**Background**

A maker of assistive and demonstration equipment needs a body-worn pneumatic right arm with a backpack. The wearer's own arm moves along with it, and a five-digit mechanical hand beyond his hand does the gripping. It is for demonstrators and researchers who lift and pass light objects. The wearer is able-bodied and carries the weight of his own arm. Only mains electricity is available for recharging.

**Goals**

- Hold 1.5 kg with the arm straight and level, the grasp at least 540 mm from the shoulder.
- Lift the upper arm from hanging to level, and bend the elbow at least 105°.
- Single strokes at 60°/s at the shoulder, 90°/s at the elbow and 90°/s at the digits.
- Sustain two full lifts and returns of both joints a minute, with a grasp.
- Grasp upright cylinders of 40 to 75 mm.
- Keep arm and load in place when the wearer lets go of the controls. A stop button must cut the drive and free him.
- Run 0.7 h on a charge, from 12 V and at most 95 W.

**Constraints**

- Volume: 20 a year.
- Mass worn: at most 13 kg.
- Pack: at most 600 mm tall, with nothing more than 240 mm behind the wearer's back.
- Wearer: hand 90 mm wide, forearm up to 115 mm across. Length must adjust by at least 40 mm at the upper arm and 80 mm at the forearm.
- Environment: dry, indoors.
- The maker is a small workshop with milling, turning, welding and several kinds of 3D printing. Local suppliers offer casting, moulding, sheet work, extrusion, plating and cut soft goods.

The designer's answer:

**What the shoulder has to hold**

The worst case is the arm straight and level. The payload gives 1.5 × 9.81 × 0.605 = 8.9 N·m at the shoulder, and I estimate the arm's own weight at another 11, so about 20 N·m in all. The elbow sees about 9 N·m. The wearer carries his own arm, so I add nothing for it.

Every kilogram on the arm costs torque, so compressor, receiver, valves and battery go on the back. A bottle of compressed air would be quieter. But 42 minutes at two cycles a minute, each about 2.75 l of free air (two arm cylinders of 0.19 l out and back, filled to 7 bar absolute, and the digits), is 231 l. That means a high-pressure bottle and somewhere to refill it, and the user has only mains. I carry a compressor.

The arm hangs from two L-shaped arches that meet in an upright hinge above the shoulder. Powering that hinge too would add a third cylinder of about 0.48 kg with its air and valve. I leave it passive: the wearer swings it from 20° outward to 60° inward, and a felt washer gives it some drag. Forearm roll is passive too, ±55°.

**Two cylinders beside the upper arm**

Air muscles are light, but they shorten by only about a quarter. The 80 mm stroke I need would take 320 mm of muscle beside a 260 mm upper arm. Ordinary double-acting cylinders fit, side by side, each pushing or pulling directly on a lever.

A 32 mm bore at 0.6 MPa gives 483 N. With a tenth lost in the seals and 38 mm of leverage at level, that is 16.5 N·m, which is too little. A 40 mm bore gives 754 N and 25.8 N·m. At the top of the travel, 10° above level, leverage falls to 33 mm and torque to 22.4 N·m, against a load of 19.7. The elbow cylinder pulls with 686 N on a 46 mm lever and never gives less than 13.5 N·m.

Both travels end on the bumpers inside the cylinders, so no outside stop takes the air's force.

The cylinders stand 47 mm outboard of the middle of the hinge bearings. That offset loads the bearings more than the payload does: 754 × 47 = 35 N·m. I use two 12 × 28 × 8 angular contact bearings back to back, whose load lines meet the pin 35 mm apart. The worse one takes 35,400/35 + 754/2 = 1.4 kN, against a static rating of 2.65 kN. At the middle of the outer bearing the 12 mm pin bends under 754 × 38 = 28.7 N·m, or 169 MPa. Hardened 420 stainless yields at 600. The sharp step to 16 mm beside that bearing isn't in this sum: its notch and fatigue have to be worked out. All three hinges share hub, bearings, pin and sensor.

The upper arm is two identical 10 mm plates of 6061-T6, head to tail on a splice. Each carries one hinge and that hinge's cylinder anchor, so changing the length from 260 to 285 or 310 mm leaves the leverage alone.

**A forearm that the wearer can get into**

The forearm is a printed drum 168 mm across. Its foam liner leaves a 132 mm bore. The drum rides on a slide under the forearm rail, with M6 holes 25 mm apart, which puts the wearer's grip 229 to 329 mm from the elbow axis. The grip has 100 mm clear between its cheeks.

At the wrist an aluminium ring runs on three grooved acetal rollers. A plain printed bearing this large would rattle or bind, so each roller sits on an eccentric bush that takes up the play. The ring carries both the grip and the mechanical hand, so the hand rolls with the wearer's.

**Five digits, five small cylinders**

Tendons would have to cross the rolling wrist and keep their tension. Air tubes cross it with slack. Each finger has a spring-return cylinder of 10 mm bore: 0.6 × 78.5 − 7 = 40 N. Leverage is about 14 mm at both ends of travel, so the knuckle gets 0.56 N·m, or 12 N at the end of the first segment. Steel links curl the other two segments. The thumb opposes four fingers and gets a 12 mm bore and 61 N. The object rests against a heel and two ribs on the palm, faced with rubber.

**Air, holding and stopping**

Closed-centre valves trap the air in the arm cylinders, so they also act as the brake. A 0.55 mm restrictor meters air into each arm valve and a 0.75 mm orifice meters it out of each cylinder port, so a stroke from empty chambers is no faster than others.

The wearer commands from the grip with a thumb stick, four force pads and a three-position enabling switch. Letting go or clenching cuts the arm coils, and shoulder and elbow stay put. The stop button cuts compressor and valves by wire. The manifold then vents, the digits spring open, and the arm cylinders bleed down through check valves. The drives stay dead until the start button is pressed.

Four 6 mm and five 5 mm air lines leave the pack's right side in a slack bundle that allows for swing and lift. Signal leads leave on the left in their own conduit. A hose round the elbow carries the digit lines and the grip's lead.

**Making twenty a year**

Twenty sets don't repay moulds. Covers, housings, drum, palm and digits are PA12, printed from powder, with mostly 2 to 3 mm walls and heat-set inserts where screws come out for service. Digit pin holes are printed 0.05 mm small and drilled in a jig. Load-bearing plates are laser-cut aluminium. Hub seats in the bent front arch are bored after bending, so that both axes stand square. Pins, hubs and studs are turned. The pack's floor, front and half-round top are one bent sheet, 1.2 mm thick. Cylinders, valves, bearings, compressor and battery are bought.

Assembly starts with the sheet: standoffs, shoulder beam, straps and hooks, then air supply and electrics, which are leak-tested while open. Pack sides, arches, upper arm, forearm and cylinders follow. The hand is built aside and screwed to its ring in the drum's nose, and this wrist goes on as a unit. Lines and leads are drawn in as each cover goes on. The lid comes last, under eight clips, and opens the whole supply for service.

**Check against the brief**

- Payload and reach: met at the shortest setting, 25.8 N·m against about 20 at level, with the grasp at 605 mm. With upper arm and forearm at their longest the load is about 25 even before the lever covers and the roll ring's brake are on the arm, so it isn't shown there. A larger shoulder cylinder has to be worked out, with its load on bearings, pin and studs, then tested with covers and brake in place.
- Travel: met, 100° at the shoulder and 120° at the elbow. With the shoulder down, the controls stop the elbow short of straight to spare the wearer's hip.
- Speed: missed at the shoulder under load, not shown at the elbow, and to be tested. With 0.5 mm restrictors and 0.7 mm orifices, full strokes of 1.9 s and 1.4 s would average only 58 and 86°/s. At 0.55 and 0.75 mm the restrictors pass 21% more air and the orifices 15%, so the strokes take about 1.66 s and 1.22 s, or 66 and 98°/s, though the arm also sinks faster after a stop. With the payload at the top of the travel, the shoulder cylinder holds 0.1 l at 6.3 bar absolute, or 0.63 l of free air, and a 0.55 mm bore passes at most 0.33 l/s. That takes at least 1.9 s, or under 58°/s. Larger restrictors, with orifices to match, must be worked out for both joints. The digits' needles are set for 0.75 s, or 93°/s.
- Two cycles a minute: to be tested. 8 l/min ÷ 2.75 l = 2.9, before the filling of the lines and the compressor's loss at pressure. Both need a sum first, with the larger shoulder cylinder's air in it, as the power limit leaves no room for a larger compressor.
- Grasp: to be tested with upright cylinders of 40 and 75 mm. I expect about 30 N of hold against 14.7 N of weight. Large wet or oily objects may slip.
- Holding: partly missed. Shoulder and elbow hold on trapped air, with creep to be tested. But the swing has only its felt and the roll nothing, so the load can turn when the wearer takes his hand off the grip. The swing needs a drag brake instead of felt, and the roll ring another, with their strength to be worked out: the wearer has to push against them.
- Stopping: provided for, with the sinking time to be tested. The digits open, so the load drops. The digit valves must latch and be fed through one check valve, so that the grip survives the stop, with a vent behind it that the left hand opens without power to free a caught finger. How long the trapped air grips, and how fast the vent frees, have to be tested.
- Power: not shown. 80 W for the compressor, about 11 W for the coils, with one of each arm valve's two on at a time, and 2.4 W for the logic make 93.5 W at 12 V. The 1.5 W left doesn't cover the compressor's tolerance or a full battery's higher voltage. The draw has to be measured, and the compressor's current limited if it passes 95 W.
- Running time: met by this sum. The last tenth of the charge only lowers the arm, so with the compressor never resting, a 70 Wh battery would end the lifting at 0.66 h, which is short. It takes 0.7 × 95 ÷ 0.9 = 74 Wh. I use a 95 Wh battery, which still gives 76 Wh when it has aged to four fifths: 0.9 × 76 ÷ 95 = 0.72 h. The pack has a charging socket, but the mains charger isn't among the parts yet.
- Mass: met by estimate. My working figure is 10 kg and a sum of the pieces comes nearer 11.4 kg. The 1.6 kg left must also take the brakes, covers, new valves and larger cylinder. To be weighed.
- Pack: met, its body 540 mm tall on its feet and about 216 mm from the wearer's back to the hose holder.
- Wearer: met. 100 mm for the hand, 132 mm for the forearm, 50 mm and 100 mm of adjustment.
- Dry indoor use: met, and no more than that. The lid is vented and the wrist unsealed.
- Volume: met, nothing needs a mould.

Some weak spots stay open. With the slide right out the load is about 23 N·m, and the shoulder falls just short of that at the top of its travel, which the larger cylinder must also cure. A grip at 329 mm is still short for a long forearm, so the buyer has to say whether a longer slide is needed. The pack doesn't stand by itself and is laid on its lid.

I don't accept that the levers at shoulder and elbow have no guards: 754 N can crush a finger, so their whole sweep needs covers. These must clear the hose and air lines and leave no gap that closes on a finger, to be checked through both travels.

These changes are not in the model that follows: latching valves with their vent, lever covers, drag brakes, a larger shoulder cylinder, larger restrictors and orifices, and the mains charger. They hold up its release, as do the sums still open above; the rest can be settled in the tests.

design.py (build123d, millimetres) builds the pieces and their assembly, and ends with product, the parts list, where each made piece names the folder of its shop programs. Its other words: bodies: what moves as one, the first standing still; joins: how the copies of a body hold; joints: a tree, each at 0 in the pose drawn; stops: copies that meet at the end of a range; loops: pins that close a linkage; couples: gears, screws, belts and cables; cables: drawn only; order: each copy with the way it comes from, and how far; show: about six seconds of the product at work; stands: false if it is held, hung or bolted down; mounted: what a wall, door or bench holds; yearly: how many are made in a year; spec: the ratings, loads, sizes and flows of such a product; drives: what moves each axis; tools: tool points with their payload. Part 1 of 5:

FILE: design.py
"""Body-worn pneumatic right arm: backpack, two shoulder arches, upper arm, forearm drum and a five-digit hand."""

import math
from collections import defaultdict
from contextlib import contextmanager
from functools import cache

from build123d import *


# ---------------------------------------------------------------- sizes

WALL, COVER_WALL, COVER_ROOF = 3, 2, 3.5  # printed housings; the sides of the arches' covers, and the roofs that they hang by
INSERT_LENGTH = {2: 3, 3: 6, 4: 6, 5: 8, 6: 10}
CLEARANCE = {3: 3.4, 4: 4.5, 5: 5.5, 6: 6.6}
COUNTERSINK = {4: 9, 5: 11.3}  # for ISO 10642 heads
PLAIN, REAMED, SUNK = "plain", "reamed", "sunk"  # holes: drilled to size, reamed H7, countersunk
G18_D, G18_PITCH = 9.7, 0.907  # G1/8 air ports
AIR_LINE, DIGIT_LINE, LEAD, GRIP_LEAD = 6, 5, 3, 3.5  # outside diameters of tubes and signal leads

# Pack: x across, y back from the face that the wearer leans on, z up from its feet
PACK_HALF, PACK_DEPTH, PACK_FOOT, PACK_CROWN = 152, 140, 25, 470
PACK_R = PACK_DEPTH / 2
SKIN, SKIN_BEND, SKIN_END, LID = 1.2, 3, 454, 0.8
SIDE, SIDE_WALL, SIDE_BEVEL, SIDE_FLANGE, SIDE_SEAM = 10, 2.2, 8, 16, 240
SIDE_SCREW_X, SIDE_SCREWS, CROWN_SCREWS = 144, (100, 210, 320, 405), (45, 135)
LID_CLIPS = (*SIDE_SCREWS[:3], 430)
PANEL_WIDTH, PANEL_Z, RING_D = 76, (60, 372), 94
STRAP_Z, STRAP_X, STRAP_WIDTH, STRAP_T, STRAP_SCREW_X = (95, 365), 118, 20, 1.5, 129
BELT_WIDTH, BELT_T, BELT_HALF, BELT_REACH, BELT_RISE, BUCKLE = 38, 2, 140, 218, 26, (62, 46)  # it rises toward its buckle
BELT_SCREWS, BELT_CLAMP_T = (-26, 26), 2
BUNDLE_Z, BUNDLE_D = 396, 30  # the air lines' way out of the right side
PACK_HOSE, PACK_HOSE_R, PACK_HOSE_RUN, HOLDER_X, HOLDER_Z = 34, 55, 45, -114, 462
HOLDER_SCREWS = (-14, 14)  # the hose's far end
BACK_PAD = (150, 220, 10)
BACK_PAD_Z = 230
VENT_X, VENT_Z, VENT_SIZE = range(-100, 101, 20), (100, 370), (5, 60)
FEET, FOOT_D = [(x, y) for x in (-128, 128) for y in (16, 124)], 16  # they stand lower than the controls between them

# What the pack holds, each at (x, z) on the back plate
STANDOFF, STANDOFF_HOLE, CLINCH_HOLE = 8, 7.1, 5.4
COMPRESSOR, COMPRESSOR_FEET, MOUNT_HEIGHT = (-68, 78), [(x, z) for x in (-45, 12) for z in (-35, 35)], 10
RECEIVER, RECEIVER_Y, RECEIVER_D, RECEIVER_LENGTH = (86, 295), 56, 80, 220
RECEIVER_PORTS, RECEIVER_DRAIN, RECEIVER_FEET = (-18, 0, 18), 18, [(x, z) for x in (-45, 45) for z in (-40, 40)]
BATTERY, BATTERY_SIZE, BATTERY_POLES, CRADLE_FEET = (76, 90), (76, 57, 70), 14, (-45, 45)
BATTERY_PAD, BATTERY_LIFT = 3, 2  # its foam is squeezed by a third
RELAY, RELAY_TAB = (16, 75), 21
BLOWER, BLOWER_SIZE, BLOWER_SCREWS = (-30, 108), (40, 10), ((-16, -16), (16, 16))  # a 40 mm fan in the lid, facing the compressor's head
REGULATOR, DUMP_VALVE, UNIT_FEET, PORT_Y = (22, 442), (-72, 442), [(-27, -16), (27, -16)], 28
MANIFOLD, MANIFOLD_SIZE, MANIFOLD_FEET = (-48, 225), (156, 22, 44), (-72, 72)
ARM_VALVES, DIGIT_VALVES, VALVE_SCREWS, VALVE_HEIGHT, SUPPLY_X = (-54, -34), (-13, 4, 21, 38, 55), (-18.5, 18.5), 24, -62
BLEEDS, BLEED_TURNS = (-54, -70, -34, -18), (0, 48, 0, -48)  # for each arm line: its check valve under the manifold, and its tee's branch from straight down
GALLERY_Z, DUCT, RESTRICTOR, ORIFICE = 10, 3, 0.55, 0.75  # the bores that meter the air into an arm valve, and out of a cylinder
BOARD, BOARD_SIZE, BOARD_T = (-48, 332), (124, 76), 1.6
BOARD_HOLES = [(x, y) for x in (-57, 57) for y in (-33, 33)]
VALVE_PLUGS = [(-46 + 9 * k, -32) for k in range(11)]  # relay, five digits, four arm coils, dump valve
SENSOR_PLUGS, GRIP_PLUG, SWITCH_PLUG = [(-46 + 12 * k, 31) for k in range(3)], (14, 31), (-10, 31)
POWER_PLUG, BLOWER_PLUG, STOP_PLUG, START_PLUG = (38, 31), (56, 2), (56, -10), (56, -22)
STOP_AT, SWITCH_AT, START_AT, FUSE_AT, JACK_AT = (92, 100), (54, 104), (54, 80), (24, 104), (2, 110)  # (x, y) in the pack's floor, by the left hand
COCK_AT, DRAIN_AT = (126, 76), (-22, 92)  # where the receiver and the filter's bowl drain through the floor

# Shoulder beam and hooks
BEAM_Z, BEAM_T, BEAM_R, BEAM_LEFT, BEAM_RIGHT = 446, 8, 33, 119, -195
ARCH_BOLTS = [(16, 0), (0, 16), (-16, 0), (0, -16)]
FOOT_SCREWS = [(17, 17), (-17, -17)]
BEAM_SCREWS = [(x, z) for x in (-126, -32, 62) for z in (-22, 18)]
BEAM_WINDOWS = ((-148, 6, 26), (-79, 52, 28), (15, 36, 42))  # (x, length, height)
HOOK_X, HOOK_SPLAY, HOOK_WIDTH, HOOK_T = 90, 9, 48, 16
HOOK_FOOT, HOOK_TOP, HOOK_REACH, HOOK_REAR_R, HOOK_FRONT_R = 460, 562, 218, 44, 85
HOOK_SEAM, HOOK_LAP, HOOK_INSERTS = 66, 62, range(73, 122, 16)  # the row of inserts sets the chest's depth in three steps of 16
HOOK_SCREWS, HOOK_SLOT, HOOK_VENT = HOOK_INSERTS[:2], 26, (62, 66, 70)  # the slot and the vent lie so many degrees up the bow
HOOK_BOLTS = [(x, z) for x in (-13, 13) for z in (471, 495)]
KNOB_Z, KNOB_D, KNOB_HEIGHT, KNOB_TRAVEL, HOOK_PLATE, PLATE_SCREWS = 422, 48, 26, 6, (447, 481), (457, 473)
CHEST_PAD, CHEST_PAD_T, SHOULDER_PAD_T, HOOK_PLATE_T, FOOT_TOP = 66, 10, 8, 1, 525
CUSHION_T, BEAM_CUSHION, BEAM_CUSHION_Z = 5, (170, 40), 436  # foam on the chest pads, and on the beam at the shoulder blades

# Axes
SWING_AT, SWING, SWING_RANGE = (-155, -98), 20, (-20, 60)
SHOULDER_Z, SHOULDER_RANGE = 482, (-10, 100)
UPPER_ARM, ELBOW, ELBOW_RANGE = 260, 104, (0, 120)  # A3
ROLL_RANGE = (-55, 55)  # A4

# The three hinges share their pieces; z runs from the bar that carries the hub toward the sensor
BAR, BAR_BEND, BAR_WIDTH, REAR_BAR_WIDTH, EYE_R, HINGE_GAP = 10, 15, 30, 34, 24, 1.6
BEARING_BORE, BEARING_D, BEARING_W, BEARING_RING = 12, 28, 8, 17.1  # 7001 B 2RS, back to back: their lines of load meet the pin 35 apart
HUB_D, HUB_HEIGHT, HUB_SPIGOT, HUB_CORE, HUB_BOLT_R = 46, 16, 33, 24, 19.75
HUB_BOLTS, CAP_BOLTS = (45, 135, 225, 315), (0, 180)
PIN_HEAD, PIN_HEAD_T, PIN_PILOT, PIN_JOURNAL_END, PIN_RELIEF, PIN_END = 38, 4, 16, 14.5, 1.85, 21
PIN_BOLT_R, PIN_BOLTS, PIN_THREAD, MAGNET = 13.5, (90, 210, 330), 10, (6, 2.5)
MAGNET_SEAT = 0.5  # shallow, so that the steel doesn't short the magnet's field
PIN_SEAT = -2 * BAR - HINGE_GAP
CAP_D, CAP_HEIGHT, CAP_ROOM, CAP_EAR, SENSOR_SCREWS, CAP_LEAD_Z = 32, 16, 11, 3, (-9, 9), 9
STOP_R, STOP_D, STOP_PIN, STOP_LENGTH = 36, 10, 6, 10  # A1's buffer; A2 and A3 end on the bumpers inside their cylinders
STOP_OFFSET = math.degrees(math.asin(STOP_D / STOP_R))  # between the buffer and the horn that it meets

# Arches: "out" is measured from A1 along the front arch
REAR_BAR_Z, BAR_OUT = 580, 170
FRONT_BAR_Z = REAR_BAR_Z + BAR + HINGE_GAP
PLATE_OUT = BAR_OUT + BAR + HINGE_GAP
COVER_WIDTH, COVER_RIM, COVER_BEVEL, COVER_TIP = 78, 13, (52, 44), 14
FRONT_COVER, FRONT_COVER_POSTS = (240, 627, 460), (70, 135)  # reach, top, foot
REAR_COVER, REAR_COVER_TURN, REAR_COVER_POSTS, GUARD_SCREWS = (192, 638, 418), 16, (59, 76), (31, 45)
COVER_FLAT, RIM_FLAT, REAR_COVER_FALL, LEAD_HOLE_Z = 35, 80, 13, 480
BAR_LUG, BAR_LUG_D, TIE_HOLES = (-26, 58), 11, (36, 58, 82)  # on the front bar's leg

# Upper arm: x forward, y up from A2, z out
# For each cylinder: its lever, how far that stands off the arm when the cylinder is drawn in, and how far its rod end is screwed out
LEVERS, LEVER_EYE = {"shoulder": (49, 26.5, 0), "elbow": (46, 30, 4)}, 12
SHOULDER_LEVER = (LEVERS["shoulder"][0], SHOULDER_RANGE[0] - 90 - LEVERS["shoulder"][1])
ELBOW_LEVER = (LEVERS["elbow"][0], 180 - ELBOW_RANGE[1] - LEVERS["elbow"][1])
ANCHOR, STRIP_X, STRIP_WIDTH, STRIP_HOLES = (-28, -228), -14, 26, range(-85, -161, -25)  # the rows of holes set 260, 285 or 310
LEVER_RELIEF, SPLICE_T, SPLICE_SIZE = (-23, -42, 14.5), 6, (46, 108)
SPLICE_BOLTS = [(STRIP_X, -85), (STRIP_X, -135), (-STRIP_X, -125), (-STRIP_X, -175)]
HOUSING_MOUNTS, MOUNT_SEAT = [(-STRIP_X, -92), (STRIP_X, -168)], 6.6
CYLINDER_OUT, CYLINDER_EYE, STUD_D, STUD_FOOT, STUD_SPIGOT, HEAVY_WASHER = 214, 14, 10, 22, 12, 3
CYLINDER_BORE, CYLINDER_STROKE, CYLINDER_SHUT, CYLINDER_D, CYLINDER_BODY, CYLINDER_PORTS = 40, 80, 184, 43, (14, 134), (25, 126)
ROD_D, ROD_END, PRESSURE, SEALS = 12, 43, 0.6, 0.9  # the air stands at 0.6 MPa and the seals take a tenth
HOUSING_HALF, HOUSING_IN, HOUSING_SEAM, HOUSING_OUT, HOUSING_BEVEL = 64, 165, 178, 259, 8
HOUSING_TOP, HOUSING_FRONT, HOUSING_REAR, HOUSING_SCREWS, HOUSING_SCREW_OUT = -82, -184, -206, (-98, -168), 184
SIDE_CAP, SIDE_CAP_D, COLLAR_AT, COLLAR_D, COLLAR_LENGTH = (-36, -17), 44, (-8, -92), 42, 32
HOOD_AT, HOOD_D, HOOD_OUT = (80, -126), 34, (204, 262)
CLIP_X, CLIP_SCREWS = -16, (-166, -188)
ARM_HOSE, CUFF_SPIGOT, CUFF_LENGTH = 28, 8, 26

# Forearm: x along it from A3, y up, z out
RAIL_WIDTH, RAIL_END, RAIL_RISE = 36, 20, 9  # its end rises between two air lines
# The drum rides on a slide under the rail. Its row of holes sets the handle 229 to 329 from A3; it is drawn in, and lines and hose are cut to suit
SLIDE_T, SLIDE_WIDTH, SLIDE_HEAD, SLIDE_HOLES = 8, 18, (44, 32), range(54, 180, 25)
SLIDE_BOLTS, SLIDE_IN = SLIDE_HOLES[-2:], BAR_OUT - SLIDE_T
DRUM_BOLTS, POD_BOLTS = [(x, RAIL_RISE + y) for x in (142, 166) for y in (-8, 8)], [(96, -5), (96, 12), (116, 4)]
UPPER_POD, LOWER_POD = ((-33, 2, 290), (122, 8, 226)), ((-26, -66, 290), (122, -34, 226))
LOWER_HOSE = [(-88, -118, 328), (-50, -180, 322), (80, -200, 244)]  # where it hangs
POD_SIZE, POD_BEVEL, POD_WALL, POD_NOSE, FAN_AT, FAN_WAY, FAN_D = (46, 52), 11, 2, 10, 66, (0.62, 0.45, 0.64), 16

# Drum: x forward from its mouth, y up, z out
DRUM_AT, DRUM_TURN, DRUM_R, DRUM_LENGTH = (297, -2, 39), 14, 84, 192
NOSE_R, NOSE_LENGTH, NOSE_SPIGOT, MOUTH_R, LIP = 82, 64, 14, 69, 6
NOSE_PLAY, CUFF_BORE = 0.3, 25.5  # printed seats
NOSE_SCREW_X, NOSE_SCREWS = -71, range(105, 256, 50)
BAND_X, BAND_R, BAND_PITCH, BAND_LINES, BAND_LINE_R, BAND_SCREWS = (-136, -66), 97, 28, (77, 49, 21, -7, -35), 90.5, (63, -21)
BAND_SCREW_X, CARTRIDGE_D, CARTRIDGE_SEAT, CARTRIDGE_WEB = -100, 8, 16, (6, 7.5)
SOCKET_AT, SOCKET_WAY = (-47, -94, 28), (-0.55, -0.62, 0.56)
LINER_X, LINER_T, LINER_GAP = (-186, -126), 15, 50
RING_X, RING_BORE, RING_D_OUT, RAIL_X, RAIL_D = (-26, -11), 116, 128, (-22, -18), 133
RING_BOLT_R, RING_BOLTS, HANDLE_BOLTS, RING_STOP_X = 61, (30, 240, 305, 345), (90, 145, 215, 270), -14
ROLLERS, ROLLER_ROOT, ROLLER_D, ROLLER_W, ROLLER_BORE, ROLLER_BOSS = (60, 180, 300), 10, 13, 8, 6.6, 9
ROLLER_THROW = 0.75  # each runs on an eccentric bush, which is turned until the ring has no play and then clamped by its screw
ROLLER_R, ROLLER_X = (RAIL_D + ROLLER_ROOT) / 2, sum(RAIL_X) / 2

# Hand
PALM_T, KNUCKLE_AT, FINGER_Y = 4, (38, 21), (35, 13, -9, -31)
THUMB_AT, THUMB_LEAN, THUMB_SCREWS = (17, 54, -56), 30, (-42, -62)  # it curls down and forward, behind what the fingers draw in
HEEL_X, HEEL_Z, RIB_T, HEEL_RIBS = 24.5, -8, 5.5, ((47, -46), (-47, -54))  # what is held lies on the heel, clear of unions and drum; each rib's y and end
GRIP_PAD_T, DIGIT_PAD, MIDDLE_PAD, TIP_PAD, RIB_PAD = 1.5, (20, 14), (8, 14), (11, 11, 110), (35, 5)  # rubber; the tip's has a length, a width and a wrap
UNION_Y, UNION_Z, UNION_X = -51, (16, 6, -4, -14), 14
GRIP_AT, GRIP_D, GRIP_BORE, GRIP_Y, GRIP_CHEEK, GRIP_ROOM = (-62, -33), 24, 16, (-54, 46), 5, 70  # the wearer's handle, 100 clear between its cheeks
HANDLE_FOOT, PAD_Y, STICK_AT = 6, range(-36, 25, 20), (-68, 55, -17)  # a pad under each finger, a stick under the thumb
PADS_AT, ENABLE_AT = (GRIP_AT[0] + GRIP_D / 2 - 1.5, sum(PAD_Y) / 4, GRIP_AT[1]), (GRIP_AT[0] - GRIP_D / 2 + 2, sum(PAD_Y) / 4, GRIP_AT[1])
# A digit: x along it when straight, y toward the palm, z along its pins
DIGIT_WIDTH, TONGUE, FORK, LINK_T, LINK_SLOT = 17, 8.6, 9.2, 1.5, 2.2
DIGIT_PIN, DIGIT_RUN, LINK_EYE = 3, 3.2, 3.1  # a solid pin and the seat that its knurl bites into, its running hole in nylon, and a steel eye
DRILL_STOCK = 0.05  # the nylon's holes are drawn as printed, and then drilled to those sizes
SPINE, SPINE_HALF, SPINE_SCREWS = (-6, 4), 5, (-56, -70)
SEGMENT_R, MIDDLE_BLOCK, MIDDLE_FACE, TIP_R = (8, 8.5), (9.5, 17.5), 7.3, (7.5, 6)
CRANK, CRANK_SHUT, DIGIT_TRAVEL, DIGIT_ANCHOR = 17, -55, 70, (-94, -14.5)
DIGIT_BORE, DIGIT_STROKE, DIGIT_SHUT, DIGIT_BODY, DIGIT_PORT, BARB_TURN = 10, 20, 84, (7, 59), 12, -120
THUMB_BORE, DIGIT_SPRING = 12, 7  # the thumb stands against four fingers; each return spring takes 7 N
FINGER_LENGTHS, FINGER_POSE = (46, 30, 20), (80, 165, 225)
THUMB_LENGTHS, THUMB_POSE = (28, 32), (62, 102)
FINGER_LINK = ((7, 117), (8, -163))  # (radius, angle) of its pin on the knuckle and on the middle segment
TIP_LINK = ((5.5, 119), (8, -156))  # on the first and on the last segment
THUMB_LINK = ((6.2, 84), (9.5, -141))

# ---------------------------------------------------------------- features

X, Y, Z = Vector(1, 0, 0), Vector(0, 1, 0), Vector(0, 0, 1)
CUT = Mode.SUBTRACT
UPRIGHT = (Align.CENTER, Align.CENTER, Align.MIN)


def polar(r, angle, centre=(0, 0)):
    return centre[0] + r * math.cos(math.radians(angle)), centre[1] + r * math.sin(math.radians(angle))


def round_x(x, r, angle):
    """A point round the drum's axis; the angle runs from its outer side over the top."""
    z, y = polar(r, angle)
    return Vector(x, y, z)


def spot(at, way, x=None):
    """A place whose z points along way."""
    return Location(Plane(origin=at, z_dir=way, x_dir=x))


def post(d, at, way, length, mode=Mode.ADD):
    with Locations(spot(at, way)):
        Cylinder(d / 2, length, align=UPRIGHT, mode=mode)


def bore(d, at, way, length):
    post(d, at, way, length, CUT)


def insert_hole(size, at, way):
    """For a heat-set insert; way points out of the face."""
    bore(size + 1, at, -Vector(way), INSERT_LENGTH[size] + 2)


def block(xs, ys, zs, mode=Mode.ADD, r=0, along=Axis.Z):
    """A box between its limits, with the edges along one axis rounded."""
    box = Solid.make_box(*(abs(b - a) for a, b in (xs, ys, zs)), Plane(origin=[min(v) for v in (xs, ys, zs)]))
    add(box.fillet(r, box.edges().filter_by(along)) if r else box, mode=mode)


def prism(face, start, end, plane=Plane.XY, mode=Mode.ADD):
    """The outline, laid on the plane, from start to end along its normal."""
    extrude(plane.offset(start) * face, end - start, dir=plane.z_dir, mode=mode)


def polygon(*points):
    return Face(Wire.make_polygon(points))


def turned(*points, mode=Mode.ADD):
    """(radius, z) revolved about z."""
    revolve(polygon(*[(r, 0, z) for r, z in points]), Axis.Z, mode=mode)


def turned_x(*points, mode=Mode.ADD):
    """(x, radius) revolved about x."""
    revolve(polygon(*points), Axis.X, mode=mode)


def disc(x, y, r):
    return Face(Wire.make_circle(r, Plane(origin=(x, y, 0))))


def belt(*discs):
    """The outline of a belt laid anticlockwise round discs (x, y, radius): radius 0 is a corner, a negative one a hollow."""
    pairs = list(zip(discs, discs[1:] + discs[:1]))
    normals = [math.degrees(math.atan2(b[1] - a[1], b[0] - a[0]) - math.acos((a[2] - b[2]) / math.dist(a[:2], b[:2]))) for a, b in pairs]
    edges = []
    for (a, b), before, now in zip(pairs, normals[-1:] + normals, normals):
        turn = (now - before) % 360 if a[2] > 0 else -((before - now) % 360)
        if a[2]:
            edges.append(Edge.make_three_point_arc(*[polar(a[2], before + turn * t, a) for t in (0, 0.5, 1)]))
        edges.append(Edge.make_line(polar(a[2], now, a), polar(b[2], now, b)))
    return Face(Wire(edges))


def oblong(width, height, r=0, at=(0, 0)):
    return belt(*[(at[0] + i * (width / 2 - r), at[1] + j * (height / 2 - r), r) for i, j in ((1, 1), (-1, 1), (-1, -1), (1, -1))])


def slot(a, b, width):
    return belt((*a, width / 2), (*b, width / 2))


def octagon(width, height, bevel, at=(0, 0)):
    w, h = width / 2, height / 2
    half = [(w, bevel - h), (w, h - bevel), (w - bevel, h), (bevel - w, h)]
    return polygon(*[(at[0] + s * x, at[1] + s * y) for s in (1, -1) for x, y in half])


def blended(r, first, *others):
    """The outlines as one, with its inside corners rounded."""
    slabs = [Solid.extrude(face, -Z) for face in (first, *others)]
    slab = slabs[0].fuse(*slabs[1:]).clean().solids()[0]
    hollow = lambda at: sum(slab.is_inside((*polar(0.2, a, (at.X, at.Y)), at.Z)) for a in range(10, 360, 20)) > 9
    corners = [edge for edge in slab.edges().filter_by(Axis.Z) if hollow(edge.center())]
    return slab.fillet(r, corners).faces().sort_by(Axis.Z)[-1]


def pierced(face, *holes):
    return face.cut(*holes).faces()[0]


def sector(centre, inner, outer, start, end):
    """The section of a bend."""
    arcs = [Edge.make_three_point_arc(*[polar(r, a, centre) for a in (start, (start + end) / 2, end)]) for r in (inner, outer)]
    return Face(Wire([*arcs, *[Edge.make_line(polar(inner, a, centre), polar(outer, a, centre)) for a in (start, end)]]))


def lead_in(d, at, way, size=0.5):
    """A chamfer at a bore's mouth; way points into the bore."""
    with Locations(spot(at, way)):
        Cone(d / 2 + size, d / 2, size, align=UPRIGHT, mode=CUT)


FRONT = Plane(origin=(0, 0, 0), x_dir=X, z_dir=-Y)  # outlines in (x, z); the normal points to -y

# ---------------------------------------------------------------- pack

def standoff_places():
    """(x, z) of the M4 standoffs that carry the air supply, battery and relay."""
    at = lambda unit, dx=0, dz=0: (unit[0] + dx, unit[1] + dz)
    return [*[at(COMPRESSOR, *foot) for foot in COMPRESSOR_FEET], *[at(RECEIVER, *foot) for foot in RECEIVER_FEET],
            *[at(BATTERY, dz=z) for z in CRADLE_FEET], at(RELAY, dz=RELAY_TAB), *[at(MANIFOLD, x) for x in MANIFOLD_FEET],
            *[at(unit, *foot) for unit in (REGULATOR, DUMP_VALVE) for foot in UNIT_FEET]]


def board_places():
    return [(BOARD[0] - x, BOARD[1] + y) for x, y in BOARD_HOLES]


def back_plate_front_holes():
    """In (x, z)."""
    return [*[disc(x, z, STANDOFF_HOLE / 2) for x, z in standoff_places()], *[disc(x, z, 2.1) for x, z in board_places()],
            *[disc(x, BEAM_Z + z, CLEARANCE[5] / 2) for x, z in BEAM_SCREWS],
            *[disc(s * SIDE_SCREW_X, z, CLEARANCE[4] / 2) for s in (-1, 1) for z in SIDE_SCREWS],
            *[disc(s * STRAP_SCREW_X, z, CLEARANCE[4] / 2) for s in (-1, 1) for z in STRAP_Z], *[disc(x, STRAP_Z[0], CLINCH_HOLE / 2) for x in BELT_SCREWS],
            *[oblong(3.5, STRAP_WIDTH + 2, 1, (s * STRAP_X, z)) for s in (-1, 1) for z in STRAP_Z]]


def back_plate_floor_holes():
    """In (x, y): a 22 mm stop button, a 19 x 12.7 rocker, a 7 mm start button, a 12 mm fuse holder, an M8 charging socket and two drains."""
    return [disc(*STOP_AT, 11.15), oblong(19.2, 12.9, 0, SWITCH_AT), disc(*START_AT, 3.6), disc(*FUSE_AT, 6.15), disc(*JACK_AT, 4.1),
            disc(*COCK_AT, 6.15), disc(*DRAIN_AT, AIR_LINE / 2 + 2), *[disc(*at, CLINCH_HOLE / 2) for at in FEET],
            *[disc(s * SIDE_SCREW_X, PACK_R, CLEARANCE[4] / 2) for s in (-1, 1)]]


def back_plate_rear_holes():
    return [disc(HOLDER_X + x, HOLDER_Z, CLINCH_HOLE / 2) for x in HOLDER_SCREWS]


def crown_seat(x, angle, r):
    """A point on the half-round top and its normal; the angle runs from the wearer's side over the top."""
    way = Vector(0, *polar(1, 180 - angle))
    return Vector(x, PACK_R, PACK_CROWN) + way * r, way


@cache
def make_back_plate():
    span, knee = (-PACK_HALF, PACK_HALF), SKIN + SKIN_BEND
    with BuildPart() as plate:
        block(span, (0, SKIN), (PACK_FOOT + knee, PACK_CROWN))
        block(span, (knee, PACK_DEPTH - SKIN - 0.3), (PACK_FOOT, PACK_FOOT + SKIN))
        block(span, (PACK_DEPTH - SKIN, PACK_DEPTH), (SKIN_END, PACK_CROWN))
        prism(sector((knee, PACK_FOOT + knee), SKIN_BEND, knee, 180, 270), *span, Plane.YZ)
        prism(sector((PACK_R, PACK_CROWN), PACK_R - SKIN, PACK_R, 0, 180), *span, Plane.YZ)
        prism(Sketch(back_plate_front_holes()), -SKIN, 0, FRONT, CUT)
        prism(Sketch(back_plate_floor_holes()), PACK_FOOT, PACK_FOOT + SKIN, mode=CUT)
        prism(Sketch(back_plate_rear_holes()), -PACK_DEPTH, SKIN - PACK_DEPTH, FRONT, CUT)
        for s in (-1, 1):
            for angle in CROWN_SCREWS:
                bore(CLEARANCE[4], *crown_seat(s * SIDE_SCREW_X, angle, PACK_R - 3), 4)
    return plate.part


def vent(x, z):
    return slot((x, z - VENT_SIZE[1] / 2), (x, z + VENT_SIZE[1] / 2), VENT_SIZE[0])


def vent_places():
    return [*[(x, z) for z in VENT_Z for x in VENT_X], (BLOWER[0], VENT_Z[0])]


def rear_lid_outline():
    height = SKIN_END - 0.5 - PACK_FOOT
    screws = [disc(s * SIDE_SCREW_X, z, CLEARANCE[4] / 2) for s in (-1, 1) for z in LID_CLIPS]
    blower = [disc(BLOWER[0] + x, BLOWER[1] + z, CLEARANCE[3] / 2) for x, z in BLOWER_SCREWS]
    return pierced(oblong(2 * PACK_HALF - 0.6, height, 2, (0, PACK_FOOT + height / 2)), *[vent(*at) for at in vent_places()], *screws, *blower)


@cache
def make_rear_lid():
    with BuildPart() as lid:
        prism(rear_lid_outline(), 0, LID)
    return lid.part


def side_outline(inset):
    """Of a pack side, in (depth from the middle, z)."""
    r, foot = max(SKIN + SKIN_BEND - inset, 1), PACK_FOOT + inset
    half = PACK_R - inset
    return belt((0, PACK_CROWN, half), (r - half, foot + r, r), (half - r, foot + r, r))


def side_seats(rear):
    """Insert mouths and normals round a side's flange; rear is the sign of x toward the lid."""
    z, half = SIDE_SCREW_X - PACK_HALF, PACK_R - SKIN
    walls = [(Vector(s * half, y, z), X * s) for s in (-1, 1) for y in (LID_CLIPS if s == rear else SIDE_SCREWS)]
    crown = [(Vector(*polar(half, a, (0, PACK_CROWN)), z), Vector(*polar(1, a), 0)) for a in CROWN_SCREWS]
    return [*walls, *crown, (Vector(0, PACK_FOOT + SKIN, z), -Y)]


def pack_side(low, high, port=None, rear=1):
    """The part of a bevelled side between two heights; z points away from the pack."""
    with BuildPart() as side:
        prism(side_outline(0), 0, SIDE - SIDE_BEVEL)
        loft([Plane.XY.offset(SIDE - SIDE_BEVEL) * side_outline(0), Plane.XY.offset(SIDE) * side_outline(SIDE_BEVEL)], ruled=True)
        prism(side_outline(SKIN), -SIDE_FLANGE, 0)
        inside, roof = SKIN + SIDE_WALL - 0.4, SIDE - SIDE_WALL
        prism(side_outline(inside), -SIDE_FLANGE, SIDE - SIDE_BEVEL, mode=CUT)
        loft([Plane.XY.offset(SIDE - SIDE_BEVEL) * side_outline(inside), Plane.XY.offset(roof) * side_outline(inside + SIDE_BEVEL - SIDE_WALL)], ruled=True, mode=CUT)
        prism(oblong(PANEL_WIDTH, PANEL_Z[1] - PANEL_Z[0], 4, (0, sum(PANEL_Z) / 2)), SIDE - 0.6, SIDE, mode=CUT)
        seam = [(SKIN + 1 - PACK_R, -6), (SKIN + 1 - PACK_R, SIDE - SIDE_BEVEL), (SIDE_BEVEL + 1 - PACK_R, SIDE - 1)]
        prism(polygon(*seam, *[(-x, z) for x, z in seam[::-1]]), -SIDE_SEAM - SIDE_WALL, SIDE_WALL - SIDE_SEAM, FRONT)
        post(RING_D, (0, PACK_CROWN, SIDE), Z, 2)
        bore(RING_D - 8, (0, PACK_CROWN, SIDE + 1), Z, 1)
        for at, way in side_seats(rear):
            post(11, at - way, -way, 9)
            insert_hole(4, at + way * 0.01, way)
        if port:
            bore(port[1], (0, port[0], 0), Z, SIDE + 2)
        block((-PACK_DEPTH, PACK_DEPTH), (low, high), (-SIDE_FLANGE, 2 * SIDE), Mode.INTERSECT)
    return side.part


@cache
def make_lower_side():
    return pack_side(PACK_FOOT, SIDE_SEAM - 0.15)


@cache
def make_left_side():
    return pack_side(SIDE_SEAM + 0.15, PACK_CROWN + PACK_R, (PACK_CROWN, 32.4))  # M32 gland


@cache
def make_right_side():
    return pack_side(SIDE_SEAM + 0.15, PACK_CROWN + PACK_R, (BUNDLE_Z, BUNDLE_D + 4), rear=-1)


@cache
def make_lid_clip():
    """Holds the lid's edge and hooks over the side's bevel; the origin is on the lid at the screw."""
    edge, rise = PACK_HALF - SIDE_SCREW_X, SKIN - LID + 0.2
    knee, tip = edge + SIDE - SIDE_BEVEL + 0.2, edge + SIDE + 0.4
    with BuildPart() as clip:
        prism(polygon((-7, 0), (edge - 0.5, 0), (edge - 0.5, rise), (knee, rise), (tip, rise - SIDE_BEVEL - 0.2), (tip + 3, rise - SIDE_BEVEL - 0.2), (tip + 3, 0), (tip - 2, 5), (-7, 5)), -12, 12, FRONT)
        prism(oblong(24, 40, 5, (0, 11)), -10, 30, Plane.YZ, Mode.INTERSECT)
        bore(CLEARANCE[4], (0, 0, 0), Z, 5)
    return clip.part


@cache
def make_foot():
    """z points down from the pack's floor."""
    r = FOOT_D / 2
    with BuildPart() as foot:
        turned((CLEARANCE[4] / 2, 0), (r, 0), (r - 1, PACK_FOOT - 1), (r - 2, PACK_FOOT), (4.5, PACK_FOOT), (4.5, 4), (CLEARANCE[4] / 2, 4))
    return foot.part


@cache
def make_hose_holder():
    """The origin is on the pack's rear, between its screws; y points to the rear."""
    centre = (2 * PACK_HOSE_R - PACK_R, PACK_CROWN - HOLDER_Z)
    with BuildPart() as holder:
        block((-21, 21), (0, 4), (-8, 14), r=4, along=Axis.Y)
        prism(belt((*centre, 23), (3, 13, 0), (3, -7, 0)), -2, 2, Plane.YZ)
        bore(32.4, (-2, *centre), X, 4)
        for x in HOLDER_SCREWS:
            bore(CLEARANCE[4], (x, 0, 0), Y, 4)
    return holder.part


@cache
def make_battery_cradle():
    """The origin is on the back plate under the battery's middle."""
    w, d, h = BATTERY_SIZE[0] / 2 + 0.5, BATTERY_LIFT + BATTERY_SIZE[1], BATTERY_SIZE[2] / 2 + 0.5
    foot = STANDOFF - SKIN
    with BuildPart() as cradle:
        block((-w - 2, w + 2), (foot, d + 2), (-h - 2, h + 2), r=3, along=Axis.Y)
        block((-10, 10), (foot, foot + 4), (CRADLE_FEET[0] - 6, CRADLE_FEET[1] + 6), r=4, along=Axis.Y)
        block((-w, w), (0, d), (-h, h), CUT)
        block((-w + 10, w - 10), (d - 1, d + 3), (-h + 10, h - 10), CUT, 6, Axis.Y)
        block((-w - 3, w + 3), (0, d - 8), (-h + 12, h - 12), CUT)
        for z in CRADLE_FEET:
            bore(CLEARANCE[4], (0, foot, z), Y, 4)
    return cradle.part


def battery_pad_outline():
    return oblong(BATTERY_SIZE[0] - 20, BATTERY_SIZE[2] - 20, 5)


@cache
def make_battery_pad():
    with BuildPart() as pad:
        prism(battery_pad_outline(), 0, BATTERY_PAD)
    return pad.part


@cache
def make_control_board():
    with BuildPart() as board:
        prism(oblong(*BOARD_SIZE), 0, BOARD_T)
        for x, y in BOARD_HOLES:
            bore(3.2, (x, y, 0), Z, BOARD_T)
    return board.part


def back_pad_outline():
    return oblong(*BACK_PAD[:2], 25)


@cache
def make_back_pad():
    with BuildPart() as pad:
        prism(back_pad_outline(), 0, BACK_PAD[2])
    return pad.part


# ---------------------------------------------------------------- harness

def beam_outline():
    """In (x, height above its middle), with an ear behind each hook."""
    ears = [oblong(HOOK_WIDTH - 2, 60, 6, (s * HOOK_X, 30)) for s in (-1, 1)]
    face = blended(4, slot((BEAM_RIGHT, 0), (BEAM_LEFT, 0), 2 * BEAM_R), *ears)
    return pierced(face, *[slot((x - length / 2, -2), (x + length / 2, -2), height) for x, length, height in BEAM_WINDOWS])


def beam_holes():
    """(x, y, size, tapped): the arch's bolts, the spare pad for a left arm, the back plate's screws and the hooks' bolts."""
    return [*[(BEAM_RIGHT + x, y, 6, False) for x, y in ARCH_BOLTS], *[(BEAM_LEFT + x, y, 3, True) for x, y in (*ARCH_BOLTS, (0, 0))],
            *[(x, y, 5, True) for x, y in BEAM_SCREWS], *[(s * HOOK_X + x, z - BEAM_Z, 5, True) for s in (-1, 1) for x, z in HOOK_BOLTS],
            *[(BEAM_RIGHT + x, y, 4, True) for x, y in FOOT_SCREWS]]


def drill(holes, plane=Plane.XY, depth=BAR):
    """Holes (x, y, size, tapped) through a plate that stands on the plane; tapped is True, False for a screw's clearance, PLAIN, REAMED, or SUNK from that plane."""
    for x, y, size, tapped in holes:
        at = plane.from_local_coords((x, y, 0))
        bore(CLEARANCE[size] if tapped in (False, SUNK) else size, at, plane.z_dir, depth)
        if tapped == SUNK:
            lead_in(CLEARANCE[size], at, plane.z_dir, (COUNTERSINK[size] - CLEARANCE[size]) / 2)


@cache
def make_beam():
    with BuildPart() as beam:
        prism(beam_outline(), 0, BEAM_T)
        drill(beam_holes(), depth=BEAM_T)
    return beam.part


@cache
def make_arch_foot():
    """The pale cover over the arch's bolts; z points forward from the beam."""
    top = FOOT_TOP - BEAM_Z
    with BuildPart() as foot:
        turned((0, 0), (BEAM_R, 0), (BEAM_R, 6), (BEAM_R - 2, 10), (BEAM_R - 7, 13), (0, 13))
        block((-16, 16), (20, top), (0, 10), r=3, along=Axis.Y)
        block((-16, 16), (BEAM_R + 0.5, top), (0.3 - BEAM_T, 4))
        block((-13, 13), (BEAM_R + 4, top - WALL), (-BEAM_T, 7), CUT)
        bore(24, (0, 0, 0), Z, 10)
        for x, y in ARCH_BOLTS:
            bore(12, (x, y, 0), Z, 10)
        for x, y in FOOT_SCREWS:
            bore(CLEARANCE[4], (x, y, 0), Z, 6)
            bore(8.2, (x, y, 6), Z, 8)
    return foot.part


HOOK_SIDE = Plane(origin=(0, 0, 0), x_dir=-Y, z_dir=-X)  # outlines in (forward, z)
HOOK_KNEE = (HOOK_REACH - HOOK_FRONT_R, HOOK_TOP - HOOK_FRONT_R)


def hook_root(side):
    """The rear of a hook, bolted to the beam; the origin is on the beam, under its middle. It turns outward by HOOK_SPLAY."""
    half, low, mid = HOOK_WIDTH / 2, HOOK_TOP - HOOK_T, HOOK_TOP - HOOK_T / 2
    turn = Rot(0, 0, side * HOOK_SPLAY)
    plane = Plane(turn * HOOK_SIDE.location)
    with BuildPart() as root:
        prism(belt((-5, HOOK_FOOT, 0), (14, HOOK_FOOT + 6, 6), (46, low - 26, -26), (HOOK_SEAM + HOOK_LAP, low, 0), (HOOK_SEAM + HOOK_LAP, mid, 0),
                   (HOOK_SEAM, mid, 0), (HOOK_SEAM, HOOK_TOP, 0), (HOOK_REAR_R - 5, HOOK_TOP - HOOK_REAR_R, HOOK_REAR_R)), -half, half, plane)
        block((-HOOK_WIDTH, HOOK_WIDTH), (0, 20), (HOOK_FOOT, HOOK_TOP), CUT)
        for x in (5 - half, 2):  # pockets behind
            prism(polygon((-6, low - 36), (12, low - 36), (15, low - 18), (26, low - 2), (22, low + 4), (-6, low - 18)), x, x + half - 7, plane, CUT)
        for x, z in HOOK_BOLTS:
            bore(CLEARANCE[5], (x, 0, z), -Y, 12)
            bore(10.5, (x, -12, z), -Y, 14)
        for s in HOOK_INSERTS:
            insert_hole(4, plane.from_local_coords((s, mid, 0)), Z)
    return root.part


@cache
def make_left_hook_root():
    return hook_root(1)


@cache
def make_right_hook_root():
    with BuildPart() as root:
        add(mirror(make_left_hook_root(), Plane.YZ, mode=Mode.PRIVATE))
    return root.part


@cache
def make_hook():
    """The bow over the shoulder; y points back, the origin is under the root."""
    half, low, mid, back = HOOK_WIDTH / 2, HOOK_TOP - HOOK_T, HOOK_TOP - HOOK_T / 2, HOOK_REACH - HOOK_T
    start, lap = HOOK_SEAM + 0.3, HOOK_SEAM + HOOK_LAP + 0.3
    with BuildPart() as hook:
        prism(belt((start, mid, 0), (lap, mid, 0), (lap, low, 0), (*HOOK_KNEE, HOOK_T - HOOK_FRONT_R), (back, KNOB_Z, 0), (HOOK_REACH, KNOB_Z, 0),
                   (*HOOK_KNEE, HOOK_FRONT_R), (start, HOOK_TOP, 0)), -half, half, HOOK_SIDE)
        post(HOOK_WIDTH, (0, -back, KNOB_Z), -Y, HOOK_T)
        prism(sector(HOOK_KNEE, HOOK_FRONT_R - 1, HOOK_FRONT_R + 1.5, 22, 88), 7 - half, half - 7, HOOK_SIDE)
        for x in (4 - half, half - 5.2):
            prism(sector(HOOK_KNEE, HOOK_FRONT_R - 1, HOOK_FRONT_R + 1, 0, 90), x, x + 1.2, HOOK_SIDE, CUT)
        for x in (5 - half, 2):
            prism(sector(HOOK_KNEE, HOOK_FRONT_R - HOOK_T - 1, HOOK_FRONT_R - 5, 6, 86), x, x + half - 7, HOOK_SIDE, CUT)
        on_bow = lambda angle: Plane(origin=HOOK_SIDE.from_local_coords(polar(HOOK_FRONT_R, angle, HOOK_KNEE)), x_dir=X, z_dir=(0, *polar(1, 180 - angle)))
        prism(polygon((-14, -2), (14, -2), (11, 2), (-11, 2)), 0, 2, on_bow(HOOK_SLOT), CUT)
        for angle in HOOK_VENT:
            prism(oblong(20, 3, 1), 0, 2, on_bow(angle), CUT)
        block((7 - half, half - 7), (1 - HOOK_REACH, -HOOK_REACH), HOOK_PLATE, CUT)
        prism(slot((0, KNOB_Z), (0, KNOB_Z + KNOB_TRAVEL), CLEARANCE[6]), back, HOOK_REACH, FRONT, CUT)
        for s in HOOK_SCREWS:
            bore(CLEARANCE[4], (0, -s, mid), Z, HOOK_T)
        for z in PLATE_SCREWS:
            insert_hole(3, (0, 1 - HOOK_REACH, z), -Y)
    return hook.part


def hook_plate_outline():
    """In (x, z)."""
    face = oblong(HOOK_WIDTH - 14.6, HOOK_PLATE[1] - HOOK_PLATE[0] - 0.6, 1, (0, sum(HOOK_PLATE) / 2))
    return pierced(face, *[disc(0, z, CLEARANCE[3] / 2) for z in PLATE_SCREWS])


@cache
def make_hook_plate():
    with BuildPart() as plate:
        prism(hook_plate_outline(), 0, HOOK_PLATE_T)
    return plate.part


SHOULDER_PAD = (HOOK_SEAM - 18, HOOK_WIDTH - 4, 75)  # its start, width and the angle that it follows the bow


@cache
def make_shoulder_pad():
    start, width, angle = SHOULDER_PAD
    low, r = HOOK_TOP - HOOK_T, HOOK_FRONT_R - HOOK_T
    with BuildPart() as pad:
        block((-width / 2, width / 2), (-HOOK_KNEE[0], -start), (low - SHOULDER_PAD_T, low))
        prism(sector(HOOK_KNEE, r - SHOULDER_PAD_T, r, 90 - angle, 90), -width / 2, width / 2, HOOK_SIDE)
    return pad.part


@cache
def make_chest_pad():
    """The origin is on the hook's back at the knob; z points forward. Its cheeks keep it square, its pocket holds the bolt's head."""
    with BuildPart() as pad:
        loft([Plane.XY.offset(z) * octagon(CHEST_PAD - less, CHEST_PAD - less, 18 - 0.3 * less) for z, less in ((-CHEST_PAD_T, 8), (4 - CHEST_PAD_T, 0), (0, 0))], ruled=True)
        for s in (-1, 1):
            block((s * (HOOK_WIDTH / 2 + 0.3), s * (CHEST_PAD / 2 - 1)), (-12, 14), (0, 6))
        bore(CLEARANCE[6], (0, 0, 0), -Z, CHEST_PAD_T)
        for angle in range(0, 360, 90):
            prism(sector((0, 0), 12, 22, angle + 8, angle + 82), 4 - CHEST_PAD_T, 0, mode=CUT)  # pockets
        bore(17, (0, 0, -6), -Z, CHEST_PAD_T)
        prism(oblong(6.8, 6.8, 0), -6, -1.5, mode=CUT)  # the square neck of a DIN 603 M6 bolt
    return pad.part


def chest_cushion_outline():
    return octagon(CHEST_PAD - 9, CHEST_PAD - 9, 15.5)


@cache
def make_chest_cushion():
    with BuildPart() as cushion:
        prism(chest_cushion_outline(), 0, CUSHION_T)
    return cushion.part


def beam_cushion_outline():
    return oblong(*BEAM_CUSHION, 12)


@cache
def make_beam_cushion():
    with BuildPart() as cushion:
        prism(beam_cushion_outline(), 0, CUSHION_T)
    return cushion.part


def belt_clamp_outline():
    return pierced(oblong(2 * BELT_SCREWS[1] + 16, 24, 6), *[disc(x, 0, CLEARANCE[4] / 2) for x in BELT_SCREWS])


@cache
def make_belt_clamp():
    with BuildPart() as clamp:
        prism(belt_clamp_outline(), 0, BELT_CLAMP_T)
    return clamp.part


@cache
def make_knob():
    r = KNOB_D / 2
    with BuildPart() as knob:
        turned((0, 0), (r - 2, 0), (r, 2), (r, 12), (r - 3, 19), (r - 8, KNOB_HEIGHT - 2), (12, KNOB_HEIGHT - 2), (11, KNOB_HEIGHT), (8, KNOB_HEIGHT), (8, KNOB_HEIGHT - 1), (0, KNOB_HEIGHT - 1))
        for angle in range(0, 360, 30):
            bore(6, (*polar(r + 1.2, angle), 5), Z, KNOB_HEIGHT)
        bore(4, (0, 0, KNOB_HEIGHT - 3), Z, 3)
        bore(7, (0, 0, 0), Z, 16)
        turned((7.5, 0), (r - 5, 0), (r - 5, 14), (r - 10, 20), (7.5, 20), mode=CUT)  # hollow
    return knob.part


# ---------------------------------------------------------------- hinges

def hub_section():
    r, seat, spigot = HUB_D / 2, BEARING_D / 2 - 0.008, HUB_SPIGOT / 2 - 0.02  # seats M7
    low, high = BEARING_W - BAR, HUB_HEIGHT - BEARING_W
    return [(seat + 0.4, -BAR), (spigot - 0.5, -BAR), (spigot, 0.5 - BAR), (spigot, 0), (r, 0), (r, HUB_HEIGHT - 0.5), (r - 0.5, HUB_HEIGHT), (seat + 0.4, HUB_HEIGHT),
            (seat, HUB_HEIGHT - 0.4), (seat, high), (HUB_CORE / 2, high), (HUB_CORE / 2, low), (seat, low), (seat, 0.4 - BAR)]


@cache
def make_hub():
    with BuildPart() as hub:
        turned(*hub_section())
        for angle in HUB_BOLTS:
            bore(CLEARANCE[3], (*polar(HUB_BOLT_R, angle), 0), Z, HUB_HEIGHT)
        for angle in CAP_BOLTS:
            bore(3, (*polar(HUB_BOLT_R, angle), 0), Z, HUB_HEIGHT)
    return hub.part


def pin_section():
    """Head, pilot, journal, a relief, the M10 x 1 thread and a seat for the magnet."""
    head, pilot, journal, back = PIN_HEAD / 2, PIN_PILOT / 2 - 0.01, BEARING_BORE / 2 - 0.005, PIN_SEAT - PIN_HEAD_T
    neck, root, seat = PIN_JOURNAL_END + PIN_RELIEF, PIN_THREAD / 2 - 0.7, MAGNET[0] / 2 + 0.05
    return [(0, back), (head, back), (head, PIN_SEAT), (pilot, PIN_SEAT), (pilot, -BAR - 0.4), (pilot - 0.4, -BAR), (journal, -BAR), (journal, PIN_JOURNAL_END - 0.4), (journal - 0.4, PIN_JOURNAL_END),
            (root, PIN_JOURNAL_END), (root, neck), (PIN_THREAD / 2, neck), (PIN_THREAD / 2, PIN_END - 0.7), (root, PIN_END), (seat, PIN_END), (seat, PIN_END - MAGNET_SEAT), (0, PIN_END - MAGNET_SEAT)]


@cache
def make_hinge_pin():
    back = PIN_SEAT - PIN_HEAD_T
    with BuildPart() as pin:
        turned(*pin_section())
        for angle in PIN_BOLTS:
            with Locations(spot((*polar(PIN_BOLT_R, angle), back), -Z)):
                CounterSinkHole(CLEARANCE[4] / 2, COUNTERSINK[4] / 2, PIN_HEAD_T, counter_sink_angle=90)
    return pin.part


SLEEVE = (16, 12.2, HUB_HEIGHT + BAR - 2 * BEARING_W)  # outside, bore, length


@cache
def make_bearing_sleeve():  # as long as the hub's shoulder, so that the matched bearings run without play
    with BuildPart() as sleeve:
        post(SLEEVE[0], (0, 0, 0), Z, SLEEVE[2])
        bore(SLEEVE[1], (0, 0, 0), Z, SLEEVE[2])
    return sleeve.part


@cache
def make_sensor_cap():
    r = CAP_D / 2
    with BuildPart() as cap:
        turned((0, 0), (r, 0), (r, CAP_HEIGHT - 1.5), (r - 1.5, CAP_HEIGHT), (0, CAP_HEIGHT))
        prism(slot(*[polar(HUB_BOLT_R, a) for a in CAP_BOLTS], 6.4), 0, CAP_EAR)
        bore(CAP_D - 5, (0, 0, 0), Z, CAP_ROOM)
        block((-0.6, 0.6), (-r, r), (CAP_HEIGHT - 0.8, CAP_HEIGHT), CUT)
        bore(LEAD + 1.5, (0, 0, CAP_LEAD_Z - 1), Y, r)
        for angle in CAP_BOLTS:
            bore(CLEARANCE[3], (*polar(HUB_BOLT_R, angle), 0), Z, CAP_EAR)
        for x in SENSOR_SCREWS:
            bore(3, (x, 0, CAP_ROOM), Z, 3.6)
    return cap.part


def friction_washer_outline():
    return pierced(disc(0, 0, EYE_R - 0.5), disc(0, 0, HUB_SPIGOT / 2 + 1))


FELT = 2.5


@cache
def make_friction_washer():  # squeezed by a third between the two arch bars
    with BuildPart() as washer:
        prism(friction_washer_outline(), 0, FELT)
    return washer.part


def hub_holes(at=(0, 0)):
    return [(*polar(HUB_BOLT_R, a, at), 3, True) for a in HUB_BOLTS]


def pin_holes(at=(0, 0)):
    return [(*polar(PIN_BOLT_R, a, at), 4, True) for a in PIN_BOLTS]


def horn(angle, at=(0, 0)):
    return slot(at, polar(STOP_R + 1, angle, at), STOP_D)


def stud_section(length):
    """A stand-off for a cylinder's eye: a spigot in the bar's reamed hole takes the shear, a wide foot the moment; then the journal."""
    spigot, foot, journal, shoulder, end = STUD_SPIGOT / 2 - 0.01, STUD_FOOT / 2, STUD_D / 2 - 0.02, length - CYLINDER_EYE - 0.2, 0.5 - BAR
    return [(3.2, end), (spigot - 0.4, end), (spigot, end + 0.4), (spigot, 0), (foot, 0), (foot, 4), (journal + 2, shoulder), (journal, shoulder),
            (journal, length - 0.4), (journal - 0.4, length), (3.2, length)]


STUD_TOP = CYLINDER_OUT + CYLINDER_EYE / 2 + 0.1
LEVER_STUD, ANCHOR_STUD = STUD_TOP - BAR_OUT - BAR, STUD_TOP - PLATE_OUT - BAR


@cache
def make_lever_stud():
    with BuildPart() as stud:
        turned(*stud_section(LEVER_STUD))
    return stud.part


@cache
def make_anchor_stud():
    with BuildPart() as stud:
        turned(*stud_section(ANCHOR_STUD))
    return stud.part


# ---------------------------------------------------------------- arches

REAR_EYE = (SWING_AT[0] - BEAM_RIGHT, SWING_AT[1])
REAR_RISE = REAR_BAR_Z - BEAM_Z
REAR_WAY = math.degrees(math.atan2(-BAR_BEND - 6 - REAR_EYE[1], -REAR_EYE[0]))  # from A1 toward the bend


def rear_bar_leg():
    """In (x, z) from the arch's bolts, up to the bend."""
    top = REAR_RISE - BAR_BEND
    return blended(10, disc(0, 0, 26), oblong(REAR_BAR_WIDTH, top, 0, (0, top / 2)))


def rear_bar_top():
    """In (x, y), from the bend to A1, with a horn at each end of the swing."""
    half, y = REAR_BAR_WIDTH / 2, -BAR_BEND
    side = lambda s: polar(s * half, REAR_WAY - 90, REAR_EYE)
    arm = polygon((-half, y), (-half, y - 10), side(-1), side(1), (half, y - 2), (half, y))
    horns = [horn(180 + SWING_RANGE[0] - STOP_OFFSET, REAR_EYE), horn(180 + SWING_RANGE[1] + STOP_OFFSET, REAR_EYE)]
    return blended(2, arm, disc(*REAR_EYE, EYE_R), *horns)


def rear_bar_holes():
    """Those of its leg, and those of its top."""
    return [(x, y, 6, True) for x, y in ARCH_BOLTS], [*pin_holes(REAR_EYE), *[(*polar(r, REAR_WAY, REAR_EYE), 4, True) for r in (*REAR_COVER_POSTS, *GUARD_SCREWS)]]

@cache
def make_rear_bar():
    """The origin is on the beam's back, amid the arch's bolts."""
    leg, top = rear_bar_holes()
    with BuildPart() as bar:
        prism(rear_bar_leg(), -BAR, 0, FRONT)
        prism(sector((-BAR_BEND, REAR_RISE - BAR_BEND), BAR_BEND, BAR_BEND + BAR, 0, 90), -REAR_BAR_WIDTH / 2, REAR_BAR_WIDTH / 2, Plane.YZ)
        prism(rear_bar_top(), REAR_RISE, REAR_RISE + BAR)
        bore(PIN_PILOT, (*REAR_EYE, REAR_RISE), Z, BAR)
        drill(leg, FRONT.offset(-BAR))
        drill(top, Plane.XY.offset(REAR_RISE))
    return bar.part


FRONT_RISE = FRONT_BAR_Z - SHOULDER_Z
FRONT_TOP = Plane(origin=(0, FRONT_RISE, 0), x_dir=-X, z_dir=Y)  # outlines in (rearward, out)


def front_bar_leg():
    """In (forward, up) from A2, with the shoulder's lever and a lug behind."""
    top = FRONT_RISE - BAR_BEND
    return blended(3, disc(0, 0, EYE_R), oblong(BAR_WIDTH, top, 0, (0, top / 2)), belt((0, 0, 17), (*polar(*SHOULDER_LEVER), LEVER_EYE)), slot(BAR_LUG, (0, BAR_LUG[1]), BAR_LUG_D))


def front_bar_top():
    length = BAR_OUT - BAR_BEND
    return blended(10, disc(0, 0, EYE_R), oblong(BAR_WIDTH, length, 0, (0, length / 2)))


def front_bar_holes():
    """Those of its leg, and those of its top."""
    return ([*hub_holes(), (*polar(*SHOULDER_LEVER), STUD_SPIGOT, REAMED), (*BAR_LUG, 4, PLAIN), *[(0, y, 2.5, PLAIN) for y in TIE_HOLES]],
            [*hub_holes(), (0, STOP_R, STOP_PIN, PLAIN), *[(0, y, 4, True) for y in FRONT_COVER_POSTS]])


@cache
def make_front_bar():
    """x forward, y up, z out; the origin is on A1 at the height of A2."""
    leg, top = front_bar_holes()
    with BuildPart() as bar:
        prism(front_bar_leg(), BAR_OUT, BAR_OUT + BAR)
        prism(sector((FRONT_RISE - BAR_BEND, BAR_OUT - BAR_BEND), BAR_BEND, BAR_BEND + BAR, 0, 90), -BAR_WIDTH / 2, BAR_WIDTH / 2, Plane.YZ)
        prism(front_bar_top(), 0, BAR, FRONT_TOP)
        bore(HUB_SPIGOT, (0, 0, BAR_OUT), Z, BAR)
        lead_in(HUB_SPIGOT, (0, 0, BAR_OUT), Z, 0.4)
        bore(HUB_SPIGOT, (0, FRONT_RISE, 0), Y, BAR)
        lead_in(HUB_SPIGOT, (0, FRONT_RISE, 0), Y, 0.4)
        drill(leg, Plane.XY.offset(BAR_OUT))
        drill(top, FRONT_TOP)
    return bar.part


def cover_profile(reach, top, foot, inset, fall=0, depth=None):
    """An arch cover's side, in (out from A1, z), with its bevelled corner; the roof falls toward that corner."""
    lean, drop = inset * math.tan(math.pi / 8), depth or inset
    return polygon((-60, foot - 1), (reach - inset, foot - 1), (reach - inset, top - fall - COVER_BEVEL[1] - lean), (reach - COVER_BEVEL[0] - drop * math.tan(math.pi / 8), top - fall - drop),
                   (RIM_FLAT if depth else COVER_FLAT, top - drop), (-60, top - drop))


def cover_plan(reach, nose, inset):
    """From above: it narrows to a round nose about A1."""
    half = COVER_WIDTH / 2 - inset
    return belt((0, 0, nose - inset), (half, 85, 0), (half, reach + 1, 0), (-half, reach + 1, 0), (-half, 85, 0))


def cover_face(top, foot, inset):
    """From outside: the leg ends in two bevels."""
    half, tip, low = COVER_WIDTH / 2 - inset, COVER_TIP - 0.6 * inset, foot + inset
    return polygon((tip - half, low), (half - tip, low), (half, low + tip), (half, top + 1), (-half, top + 1), (-half, low + tip))


def arch_cover(reach, top, foot, nose, inset, fall=0):
    with BuildPart() as body:
        prism(cover_profile(reach, top, foot, inset, fall), -COVER_WIDTH, COVER_WIDTH, Plane.YZ)
        prism(cover_plan(reach, nose, inset), foot - 2, top + 2, mode=Mode.INTERSECT)
        prism(cover_face(top, foot, inset), -reach - 2, 70, FRONT, Mode.INTERSECT)
    return body.part


def cover_post(x, y, seat, top):
    """A hollow post from a cover's roof down to its bar."""
    post(12, (x, y, seat), Z, top - 1 - seat)
    bore(CLEARANCE[4], (x, y, seat), Z, 4)
    bore(8.5, (x, y, seat + 4), Z, top - seat + 4)


@cache
def make_front_cover():
    """y out, z up; the origin is on A1 at z = 0."""
    reach, top, foot = FRONT_COVER
    outer, room = arch_cover(*FRONT_COVER, 27, 0), arch_cover(reach, top + COVER_WALL - COVER_ROOF, foot, 27, COVER_WALL)
    with BuildPart() as cover:
        add(outer)
        add(room, mode=CUT)
        prism(cover_profile(*FRONT_COVER, COVER_RIM), -COVER_WIDTH, COVER_WIDTH, Plane.YZ, CUT)
        block((-26, 26), (reach - COVER_RIM, reach - COVER_WALL), (foot - 1, foot + COVER_TIP), CUT)
        bore(CAP_D + 4, (0, 0, top - COVER_ROOF), Z, COVER_ROOF)
        block((0, 30), (-3, 3), (top - 6, top), CUT)  # for the sensor's lead
        for y in FRONT_COVER_POSTS:
            cover_post(0, y, FRONT_BAR_Z + BAR, top)
    return cover.part
